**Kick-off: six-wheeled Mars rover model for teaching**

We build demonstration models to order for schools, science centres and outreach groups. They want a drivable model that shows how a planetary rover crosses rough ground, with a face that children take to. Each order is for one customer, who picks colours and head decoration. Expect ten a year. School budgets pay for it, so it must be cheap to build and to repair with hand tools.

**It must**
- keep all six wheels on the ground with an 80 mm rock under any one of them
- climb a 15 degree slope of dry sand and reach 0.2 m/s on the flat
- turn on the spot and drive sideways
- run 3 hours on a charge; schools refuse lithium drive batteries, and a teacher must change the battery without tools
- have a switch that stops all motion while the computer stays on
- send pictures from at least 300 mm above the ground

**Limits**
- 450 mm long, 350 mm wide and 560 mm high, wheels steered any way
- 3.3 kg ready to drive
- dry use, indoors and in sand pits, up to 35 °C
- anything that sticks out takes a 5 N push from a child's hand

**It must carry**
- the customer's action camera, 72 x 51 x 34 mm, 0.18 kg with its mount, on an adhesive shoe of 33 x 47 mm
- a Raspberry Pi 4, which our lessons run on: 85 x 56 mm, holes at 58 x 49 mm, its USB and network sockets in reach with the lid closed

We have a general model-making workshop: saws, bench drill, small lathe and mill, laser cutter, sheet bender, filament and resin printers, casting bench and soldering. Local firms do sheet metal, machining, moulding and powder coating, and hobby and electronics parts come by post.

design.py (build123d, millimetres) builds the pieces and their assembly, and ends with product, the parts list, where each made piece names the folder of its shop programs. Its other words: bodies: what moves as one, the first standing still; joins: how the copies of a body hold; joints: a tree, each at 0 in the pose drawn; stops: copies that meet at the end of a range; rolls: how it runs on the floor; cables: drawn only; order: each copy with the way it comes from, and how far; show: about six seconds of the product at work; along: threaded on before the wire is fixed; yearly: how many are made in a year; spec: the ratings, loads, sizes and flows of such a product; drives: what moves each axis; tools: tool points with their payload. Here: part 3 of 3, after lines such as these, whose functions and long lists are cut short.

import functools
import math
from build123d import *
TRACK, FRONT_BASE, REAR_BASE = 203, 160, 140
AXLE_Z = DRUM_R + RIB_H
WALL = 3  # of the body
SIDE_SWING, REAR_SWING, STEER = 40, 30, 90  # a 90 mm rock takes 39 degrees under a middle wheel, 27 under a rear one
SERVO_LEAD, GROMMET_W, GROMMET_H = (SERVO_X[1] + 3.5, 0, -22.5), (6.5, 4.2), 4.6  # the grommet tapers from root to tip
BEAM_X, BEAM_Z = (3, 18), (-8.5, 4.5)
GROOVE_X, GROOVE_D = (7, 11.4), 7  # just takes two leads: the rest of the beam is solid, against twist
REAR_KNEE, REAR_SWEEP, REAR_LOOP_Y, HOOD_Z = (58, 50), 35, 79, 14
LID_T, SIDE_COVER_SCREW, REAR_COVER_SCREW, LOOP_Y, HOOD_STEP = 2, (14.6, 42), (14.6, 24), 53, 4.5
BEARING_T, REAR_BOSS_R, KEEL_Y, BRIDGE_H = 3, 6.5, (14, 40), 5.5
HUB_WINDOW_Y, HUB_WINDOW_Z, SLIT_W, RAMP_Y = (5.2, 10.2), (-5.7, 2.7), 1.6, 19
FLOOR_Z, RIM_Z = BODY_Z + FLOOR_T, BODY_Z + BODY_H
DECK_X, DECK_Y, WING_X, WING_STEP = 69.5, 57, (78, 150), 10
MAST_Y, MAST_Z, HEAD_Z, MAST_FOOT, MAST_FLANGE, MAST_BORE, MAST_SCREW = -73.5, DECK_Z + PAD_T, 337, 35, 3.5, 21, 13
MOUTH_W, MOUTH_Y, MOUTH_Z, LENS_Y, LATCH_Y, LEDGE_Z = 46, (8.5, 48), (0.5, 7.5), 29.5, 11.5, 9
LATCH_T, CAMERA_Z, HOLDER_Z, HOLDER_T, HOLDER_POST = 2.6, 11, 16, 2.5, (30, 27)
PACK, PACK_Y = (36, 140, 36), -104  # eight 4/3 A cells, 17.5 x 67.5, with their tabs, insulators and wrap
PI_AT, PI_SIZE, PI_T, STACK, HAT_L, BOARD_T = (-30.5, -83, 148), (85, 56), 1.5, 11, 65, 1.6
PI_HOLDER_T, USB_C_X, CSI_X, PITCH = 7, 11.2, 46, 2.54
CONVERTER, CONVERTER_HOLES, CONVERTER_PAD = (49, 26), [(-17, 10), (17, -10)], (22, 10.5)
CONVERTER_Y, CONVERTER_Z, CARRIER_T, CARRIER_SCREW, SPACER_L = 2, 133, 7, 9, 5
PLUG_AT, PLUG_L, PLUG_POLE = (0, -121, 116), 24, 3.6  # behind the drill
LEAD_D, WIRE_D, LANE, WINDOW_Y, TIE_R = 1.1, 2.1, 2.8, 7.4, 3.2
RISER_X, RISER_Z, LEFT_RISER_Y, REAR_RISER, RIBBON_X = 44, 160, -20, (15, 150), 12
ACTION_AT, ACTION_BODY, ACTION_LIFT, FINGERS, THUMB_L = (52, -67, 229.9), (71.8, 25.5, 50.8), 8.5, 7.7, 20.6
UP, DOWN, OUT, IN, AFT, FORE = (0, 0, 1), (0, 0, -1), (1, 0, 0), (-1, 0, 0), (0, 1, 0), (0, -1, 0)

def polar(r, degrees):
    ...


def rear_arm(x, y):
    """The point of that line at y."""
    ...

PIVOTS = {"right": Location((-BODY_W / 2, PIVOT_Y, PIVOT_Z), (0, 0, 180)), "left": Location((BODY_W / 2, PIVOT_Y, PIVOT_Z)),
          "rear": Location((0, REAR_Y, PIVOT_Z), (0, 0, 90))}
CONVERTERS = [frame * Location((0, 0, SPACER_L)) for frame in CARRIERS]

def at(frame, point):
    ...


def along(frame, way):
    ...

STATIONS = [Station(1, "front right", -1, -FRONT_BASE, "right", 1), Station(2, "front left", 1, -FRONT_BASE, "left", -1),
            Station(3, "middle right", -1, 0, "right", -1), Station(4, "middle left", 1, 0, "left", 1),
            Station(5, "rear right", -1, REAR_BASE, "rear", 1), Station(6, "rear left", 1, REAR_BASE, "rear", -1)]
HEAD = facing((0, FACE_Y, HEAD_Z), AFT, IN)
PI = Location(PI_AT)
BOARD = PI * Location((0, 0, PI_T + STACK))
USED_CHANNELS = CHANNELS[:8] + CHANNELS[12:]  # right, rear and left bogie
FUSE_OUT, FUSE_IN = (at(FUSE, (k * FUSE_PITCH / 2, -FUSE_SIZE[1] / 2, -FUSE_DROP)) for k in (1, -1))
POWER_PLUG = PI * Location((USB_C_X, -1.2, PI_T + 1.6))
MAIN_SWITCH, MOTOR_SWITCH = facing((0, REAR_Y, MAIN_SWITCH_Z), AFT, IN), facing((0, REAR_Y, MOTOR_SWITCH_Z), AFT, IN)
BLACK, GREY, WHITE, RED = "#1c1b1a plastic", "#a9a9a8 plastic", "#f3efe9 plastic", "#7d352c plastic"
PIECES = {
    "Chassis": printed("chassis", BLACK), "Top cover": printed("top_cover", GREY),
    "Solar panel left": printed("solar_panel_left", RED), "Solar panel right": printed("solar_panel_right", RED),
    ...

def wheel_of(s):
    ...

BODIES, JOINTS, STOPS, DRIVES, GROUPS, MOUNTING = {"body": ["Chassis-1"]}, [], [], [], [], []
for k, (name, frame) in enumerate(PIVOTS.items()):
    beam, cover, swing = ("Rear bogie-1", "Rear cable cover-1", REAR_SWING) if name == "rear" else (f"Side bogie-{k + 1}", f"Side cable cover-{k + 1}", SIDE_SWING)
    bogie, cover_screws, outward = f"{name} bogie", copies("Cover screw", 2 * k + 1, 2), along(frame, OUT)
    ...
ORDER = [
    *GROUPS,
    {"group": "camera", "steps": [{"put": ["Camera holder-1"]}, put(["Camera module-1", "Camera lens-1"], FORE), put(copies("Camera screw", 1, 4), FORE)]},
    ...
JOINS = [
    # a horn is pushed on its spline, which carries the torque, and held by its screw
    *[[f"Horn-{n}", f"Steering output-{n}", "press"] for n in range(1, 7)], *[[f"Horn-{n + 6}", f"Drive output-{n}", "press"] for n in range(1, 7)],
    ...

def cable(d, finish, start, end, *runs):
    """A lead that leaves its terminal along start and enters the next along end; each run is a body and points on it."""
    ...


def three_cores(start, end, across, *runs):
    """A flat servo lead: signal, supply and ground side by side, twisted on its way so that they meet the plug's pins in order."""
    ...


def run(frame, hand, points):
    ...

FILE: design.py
def servo_leads(s):
    """The steering and the drive servo's leads: along the beam, through the bearing and up to the servo board."""
    frame, rear, leads = PIVOTS[s.bogie], s.bogie == "rear", []
    for drive in (1, 0):
        lane, apart = LANE * drive, LANE * (0.5 - drive)
        middle, low = sum(GROOVE_X) / 2, apart - 1
        z = apart + (BEAM_Z[1] - GROOVE_D / 2 if rear else BEAM_Z[0] + GROOVE_D / 2)
        if rear:
            slot_at = rear_arm(middle, REAR_LOOP_Y)
            own = [(*slot_at, -15), (*slot_at, -5)] if drive else [(48.8, 100.8, 20), (50.8, 98, 13), (51.2, 94, 9.2), (52.3, 88.5, 8.4), (51.8, 84.2, 3.9)]
            own += [(*rear_arm(middle, y), z) for y in (REAR_LOOP_Y - 3 * drive, 66, 59.2)] + [(middle + 1.6, 54, z)] + [(middle, y, z) for y in (47, 40, RAMP_Y + 3)]
        else:
            own = [(middle, LOOP_Y + 1, -17), (middle, LOOP_Y + 0.5, -10.5), (middle, 48, z)] if drive else [
                (4.4, 79.4, 20), (7, 76.5, 13.5), (middle, 71.5, 9.4), (middle, 66, 5.5), (middle, 60, -1.2), (middle, 53, z)]
            own += [(middle, y, z) for y in (42, 30)] + [(middle, RAMP_Y - 1, z + 0.2)]
        own = run(frame, s.end, own + [(middle, 11.2, low), (5.6, WINDOW_Y, low)])
        x, y, height = at(frame, (-WALL - BEARING_T, s.end * WINDOW_Y, low))
        slot = FIRST_PLUG[s.n] + 1 - drive
        plug, side = at(BOARD, (*USED_CHANNELS[slot], BOARD_T + 16.5)), math.copysign(1, x)
        if rear:
            up = [(x, 42.5 - lane, 122), (x, 42.5 - lane, 135), (side * 9, 33, 146.5 - lane), (side * 9, REAR_RISER[0], REAR_RISER[1] + apart),
                  (plug[0] * 1.5 + 2, -15, 168), (plug[0] * 1.3 + 1.3, -45, 187), (plug[0], -69, 189)]
        elif s.n == 4:
            up = [(47 - lane, -70, height + 1), (RISER_X + apart, -58, 123), (RISER_X + apart, -32, 134), (RISER_X + apart, LEFT_RISER_Y, 148), (RISER_X + apart, LEFT_RISER_Y, RISER_Z),
                  (40 - lane, -29, 181), (plug[0] + 3 - lane / 3, -54, 190), (plug[0], -70, 189)]
        else:
            top = 187 + 2.6 * (slot if x < 0 else 11 - slot)
            up = [(side * (RISER_X + apart), y, 126), (side * (RISER_X + apart), y, RISER_Z), (side * (42 + apart), y, top - 8),
                  (side * (34 - lane / 2), (y + plug[1]) / 2, top), (plug[0] + side * 4, plug[1], top - 2)]
        inside = ("body", [at(frame, (1, s.end * WINDOW_Y, low)), (x, y, height), *up, plug])
        if drive:
            arm = [at(s.drive, SERVO_LEAD), *run(s.fork, s.hand, [(27.4, 0, 39.5), (27, 2, 46), (25.3, 9, 51), (22, 15.8, 52.5), (12, 20.3, 54), (0, 22.5, 54)])]
            # the free loop has over 10 mm to spare at full steering
            loop = [(-12, 22, 52), (-19, 26, 44), (-23, 32, 36), (-22, 41, 35), (-20, 41, 45)] if rear else [(-16, 18, 53), (-26, 14, 45), (-30, 14, 35), (-34, 22, 32), (-34, 28, 41)]
            leads += three_cores(UP, DOWN, along(s.drive, AFT), (f"{s.name} bracket", arm), (f"{s.bogie} bogie", run(s.fork, s.hand, loop) + own), inside)
        else:
            leads += three_cores(along(s.steering, OUT), DOWN, along(s.steering, AFT), (f"{s.bogie} bogie", [at(s.steering, SERVO_LEAD), *own]), inside)
    return leads


def wire(finish, start, end, *points):
    return cable(WIRE_D, finish, start, end, ("body", points))


def pad(converter, end, pole):
    """end: -1 the input, at the top; 1 the output. pole: 1 plus, -1 minus, on the same edges of both boards."""
    return at(CONVERTERS[converter], (end * CONVERTER_PAD[0], pole * CONVERTER_PAD[1], BOARD_T))


def feed(converter, pole):
    """A wire's loop over the top of a converter into its input pad."""
    x, y, z = pad(converter, -1, pole)
    return [(x + math.copysign(1, x) * a, y, z + 10 + b) for a, b in (polar(10, turn) for turn in (90, 45, 0, -45, -90))]


def take_off(converter, pole):
    """A wire's way from an output pad forward; the one from the rear pad passes over the output capacitor and the other wire."""
    x, y, z = pad(converter, 1, pole)
    way = [(8, -2, 4), (12, -9, 9), (11.5, -22, 11)] if y > CONVERTER_Y else [(8, -8, 0)]
    return (x, y, z), *[(x + math.copysign(a, x), y + b, z + c) for a, b, c in way]


def tab(pole, row):
    return at(MAIN_SWITCH, (-pole * 4.5, row * 3.5, -23))


# Supply: NiMH pack, 9.6 V, 3.8 Ah > XT60 plug > 7.5 A fuse in the plus lead > 10 A main switch, which cuts both poles; all in 1 mm2 wire. It feeds two rails:
#   6 V, 10 A: 6 A motor switch (the stop for all drives) > servo converter > servo board's terminal > twelve servos, about 0.7 A in all at full speed;
#     at 0.6 A each, all twelve stalled take 7.2 A, which is 5.4 A from a pack that has sagged to 8.5 V
#   5 V, 3 A: computer converter > USB-C > computer, 0.6 A > servo board's logic over the header, camera over the ribbon; 0.5 A from the pack
# Each converter loses about 0.8 W on a long climb in sand (2.1 A on the 6 V rail). They stand in free air on nylon spacers, over the floor's vents.
# The servo board drives the right bogie from channels 0 to 3, the rear one from 4 to 7 and the left one from 12 to 15, one three-core lead a servo.
# Each steering servo reads its own potentiometer; the wheels have no encoders or brakes. The action camera has its own cell.
SIGNAL, PLUS, MINUS = "white rubber", "red rubber", "black rubber"
RIBBON_FOLDS = [(-55, 174), (0, 174), (3, 177), (0, 180), (-62, 180), (-65, 183), (-62, 186), (0, 186), (3, 190), (0, 194), (-50, 195)]
FIRST_PLUG = {3: 0, 1: 2, 5: 4, 6: 6, 2: 8, 4: 10}  # by wheel
CABLES = [lead for s in STATIONS for lead in servo_leads(s)]
for pole, colour in ((1, PLUS), (-1, MINUS)):
    x, y, z = pole * PLUG_POLE, *PLUG_AT[1:]
    way, start = (DOWN, [FUSE_OUT]) if pole > 0 else (UP, [(x, y, z + PLUG_L), (-5, -112, 149.5)])
    CABLES += [
        wire(colour, FORE, UP, (x, PACK_Y, z - 9), (x, y + 9, z - 9), (x, y, z)),
        wire(colour, way, AFT, *start, (2.9 * x, -99, 148), (pole * 14, -86, 143.5), (pole * 14.5, -55, 143.5), (pole * 14.5, -26, 143.5), (pole * 14.5, -13, 144.5),
             (pole * 14.5, 3, 154), (pole * 9, 16, 174), tab(pole, -1)),
        wire(colour, FORE, OUT, tab(pole, 1), *([(0, 20, 189), (-10, 8, 183), (-21, -4, 177)] if pole > 0 else [(-8, 22, 183.5), (-19, 14, 177)]), *feed(0, pole)),
        wire(colour, IN, OUT, *take_off(0, pole), (-41 + 1.5 * pole, -34, 121 - 3 * pole), (-35.5 + 1.2 * pole, -66, 131), (-37.5 + 1.2 * pole, -80 + pole, 140), (-35.5 + pole, -87.5 + pole, 149 - 1.2 * pole),
             at(POWER_PLUG, (-9, -4.5, -1.2 * pole))),
        wire(colour, OUT, OUT, *take_off(1, pole), (36.5, -21.5 + 2.5 * pole, 130), (33 + 1.5 * pole, -20, 146), (20, -20, 156 + 1.4 * pole), (-22, -20, 156 + 1.4 * pole),
             (-39 - 1.4 * pole, -35, 162 + pole), (-39 - 1.6 * pole, -53 - 1.4 * pole, 166), at(BOARD, (0.5, 22 - 1.75 * pole, BOARD_T + 4))),
    ]
CABLES += [
    wire(PLUS, UP, UP, (PLUG_POLE, PLUG_AT[1], PLUG_AT[2] + PLUG_L), FUSE_IN),
    wire(PLUS, FORE, AFT, tab(1, 1), (4, 22, 181), (1, 16, 169), (-3, 24, 159), at(MOTOR_SWITCH, (3.5, 0, -18.1))),
    wire(PLUS, FORE, IN, at(MOTOR_SWITCH, (-3.5, 0, -18.1)), (8, 26, 160), (20, 16, 172), *feed(1, 1)),
    wire(MINUS, FORE, IN, tab(-1, 1), (-2, 22, 191), (10, 13, 191), (23, -4, 178), *feed(1, -1)),
    cable(0.5, WHITE, UP, UP, ("body", [at(PI, (CSI_X, 11.5, PI_T + 5.5)), at(BOARD, (CSI_X, 11.5, 3)), (RIBBON_X + 2, MAST_Y + 7, 171),
                                        *[(RIBBON_X, y, z) for y, z in RIBBON_FOLDS],
                                        (4, MAST_Y + 7, 196), (0, MAST_Y + 1, RIM_Z + 3), (0, MAST_Y, MAST_Z + 15), (0, MAST_Y, HEAD_Z),
                                        *run(HEAD, 1, [(0, 10, 21), (0, 16, 19.5), (0, 16.8, 15.5), (0, LENS_Y - 9.5, CAMERA_Z + 2.2)])])),
]


def steered(*angles):
    return {f"{s.name} steering": angle for s, angle in zip(STATIONS, angles)}


def circling(radius):
    """All axles point at one centre, this far to the left on the line of the middle ones."""
    return steered(*[round(math.degrees(math.atan(s.fork.position.Y / (s.fork.position.X - radius)))) for s in STATIONS])


SHOW = [
    {"move": {"roll": 200}, "seconds": 1},
    {"move": {"roll": 300, "right bogie": -18, "left bogie": 12, "rear bogie": 14}, "seconds": 0.8},
    {"move": {"roll": 400, "right bogie": 18, "left bogie": -12, "rear bogie": -14}, "seconds": 0.8},
    {"move": {"roll": 480, "right bogie": 0, "left bogie": 0, "rear bogie": 0}, "seconds": 0.6},
    {"move": circling(330), "seconds": 0.6},
    {"move": circling(0), "seconds": 0.7},
    {"move": steered(*[STEER] * 6), "seconds": 0.8},
    {"move": steered(*[0] * 6), "seconds": 0.7},
]

product = {
    "name": "Six-wheeled Mars rover model",
    "yearly": 10,
    "pieces": PIECES,
    "bodies": BODIES,
    "joins": JOINS,
    "joints": JOINTS,
    "stops": STOPS,
    "drives": DRIVES,
    "rolls": {"along": FORE, "wheels": [[f"{s.name} wheel", wheel_of(s)] for s in STATIONS]},
    "cables": CABLES,
    "order": ORDER,
    "show": SHOW,
    "tools": [{"on": "Action camera mount-1", "at": ACTION_AT, "payload_kg": 0.18}],  # one action camera with its mount
    "spec": {"grams": 2900, "size": [2 * WING_X[1], FRONT_BASE + REAR_BASE + 2 * AXLE_Z, None], "volts": 9.6, "watts": 7.5, "run_hours": 3},
}
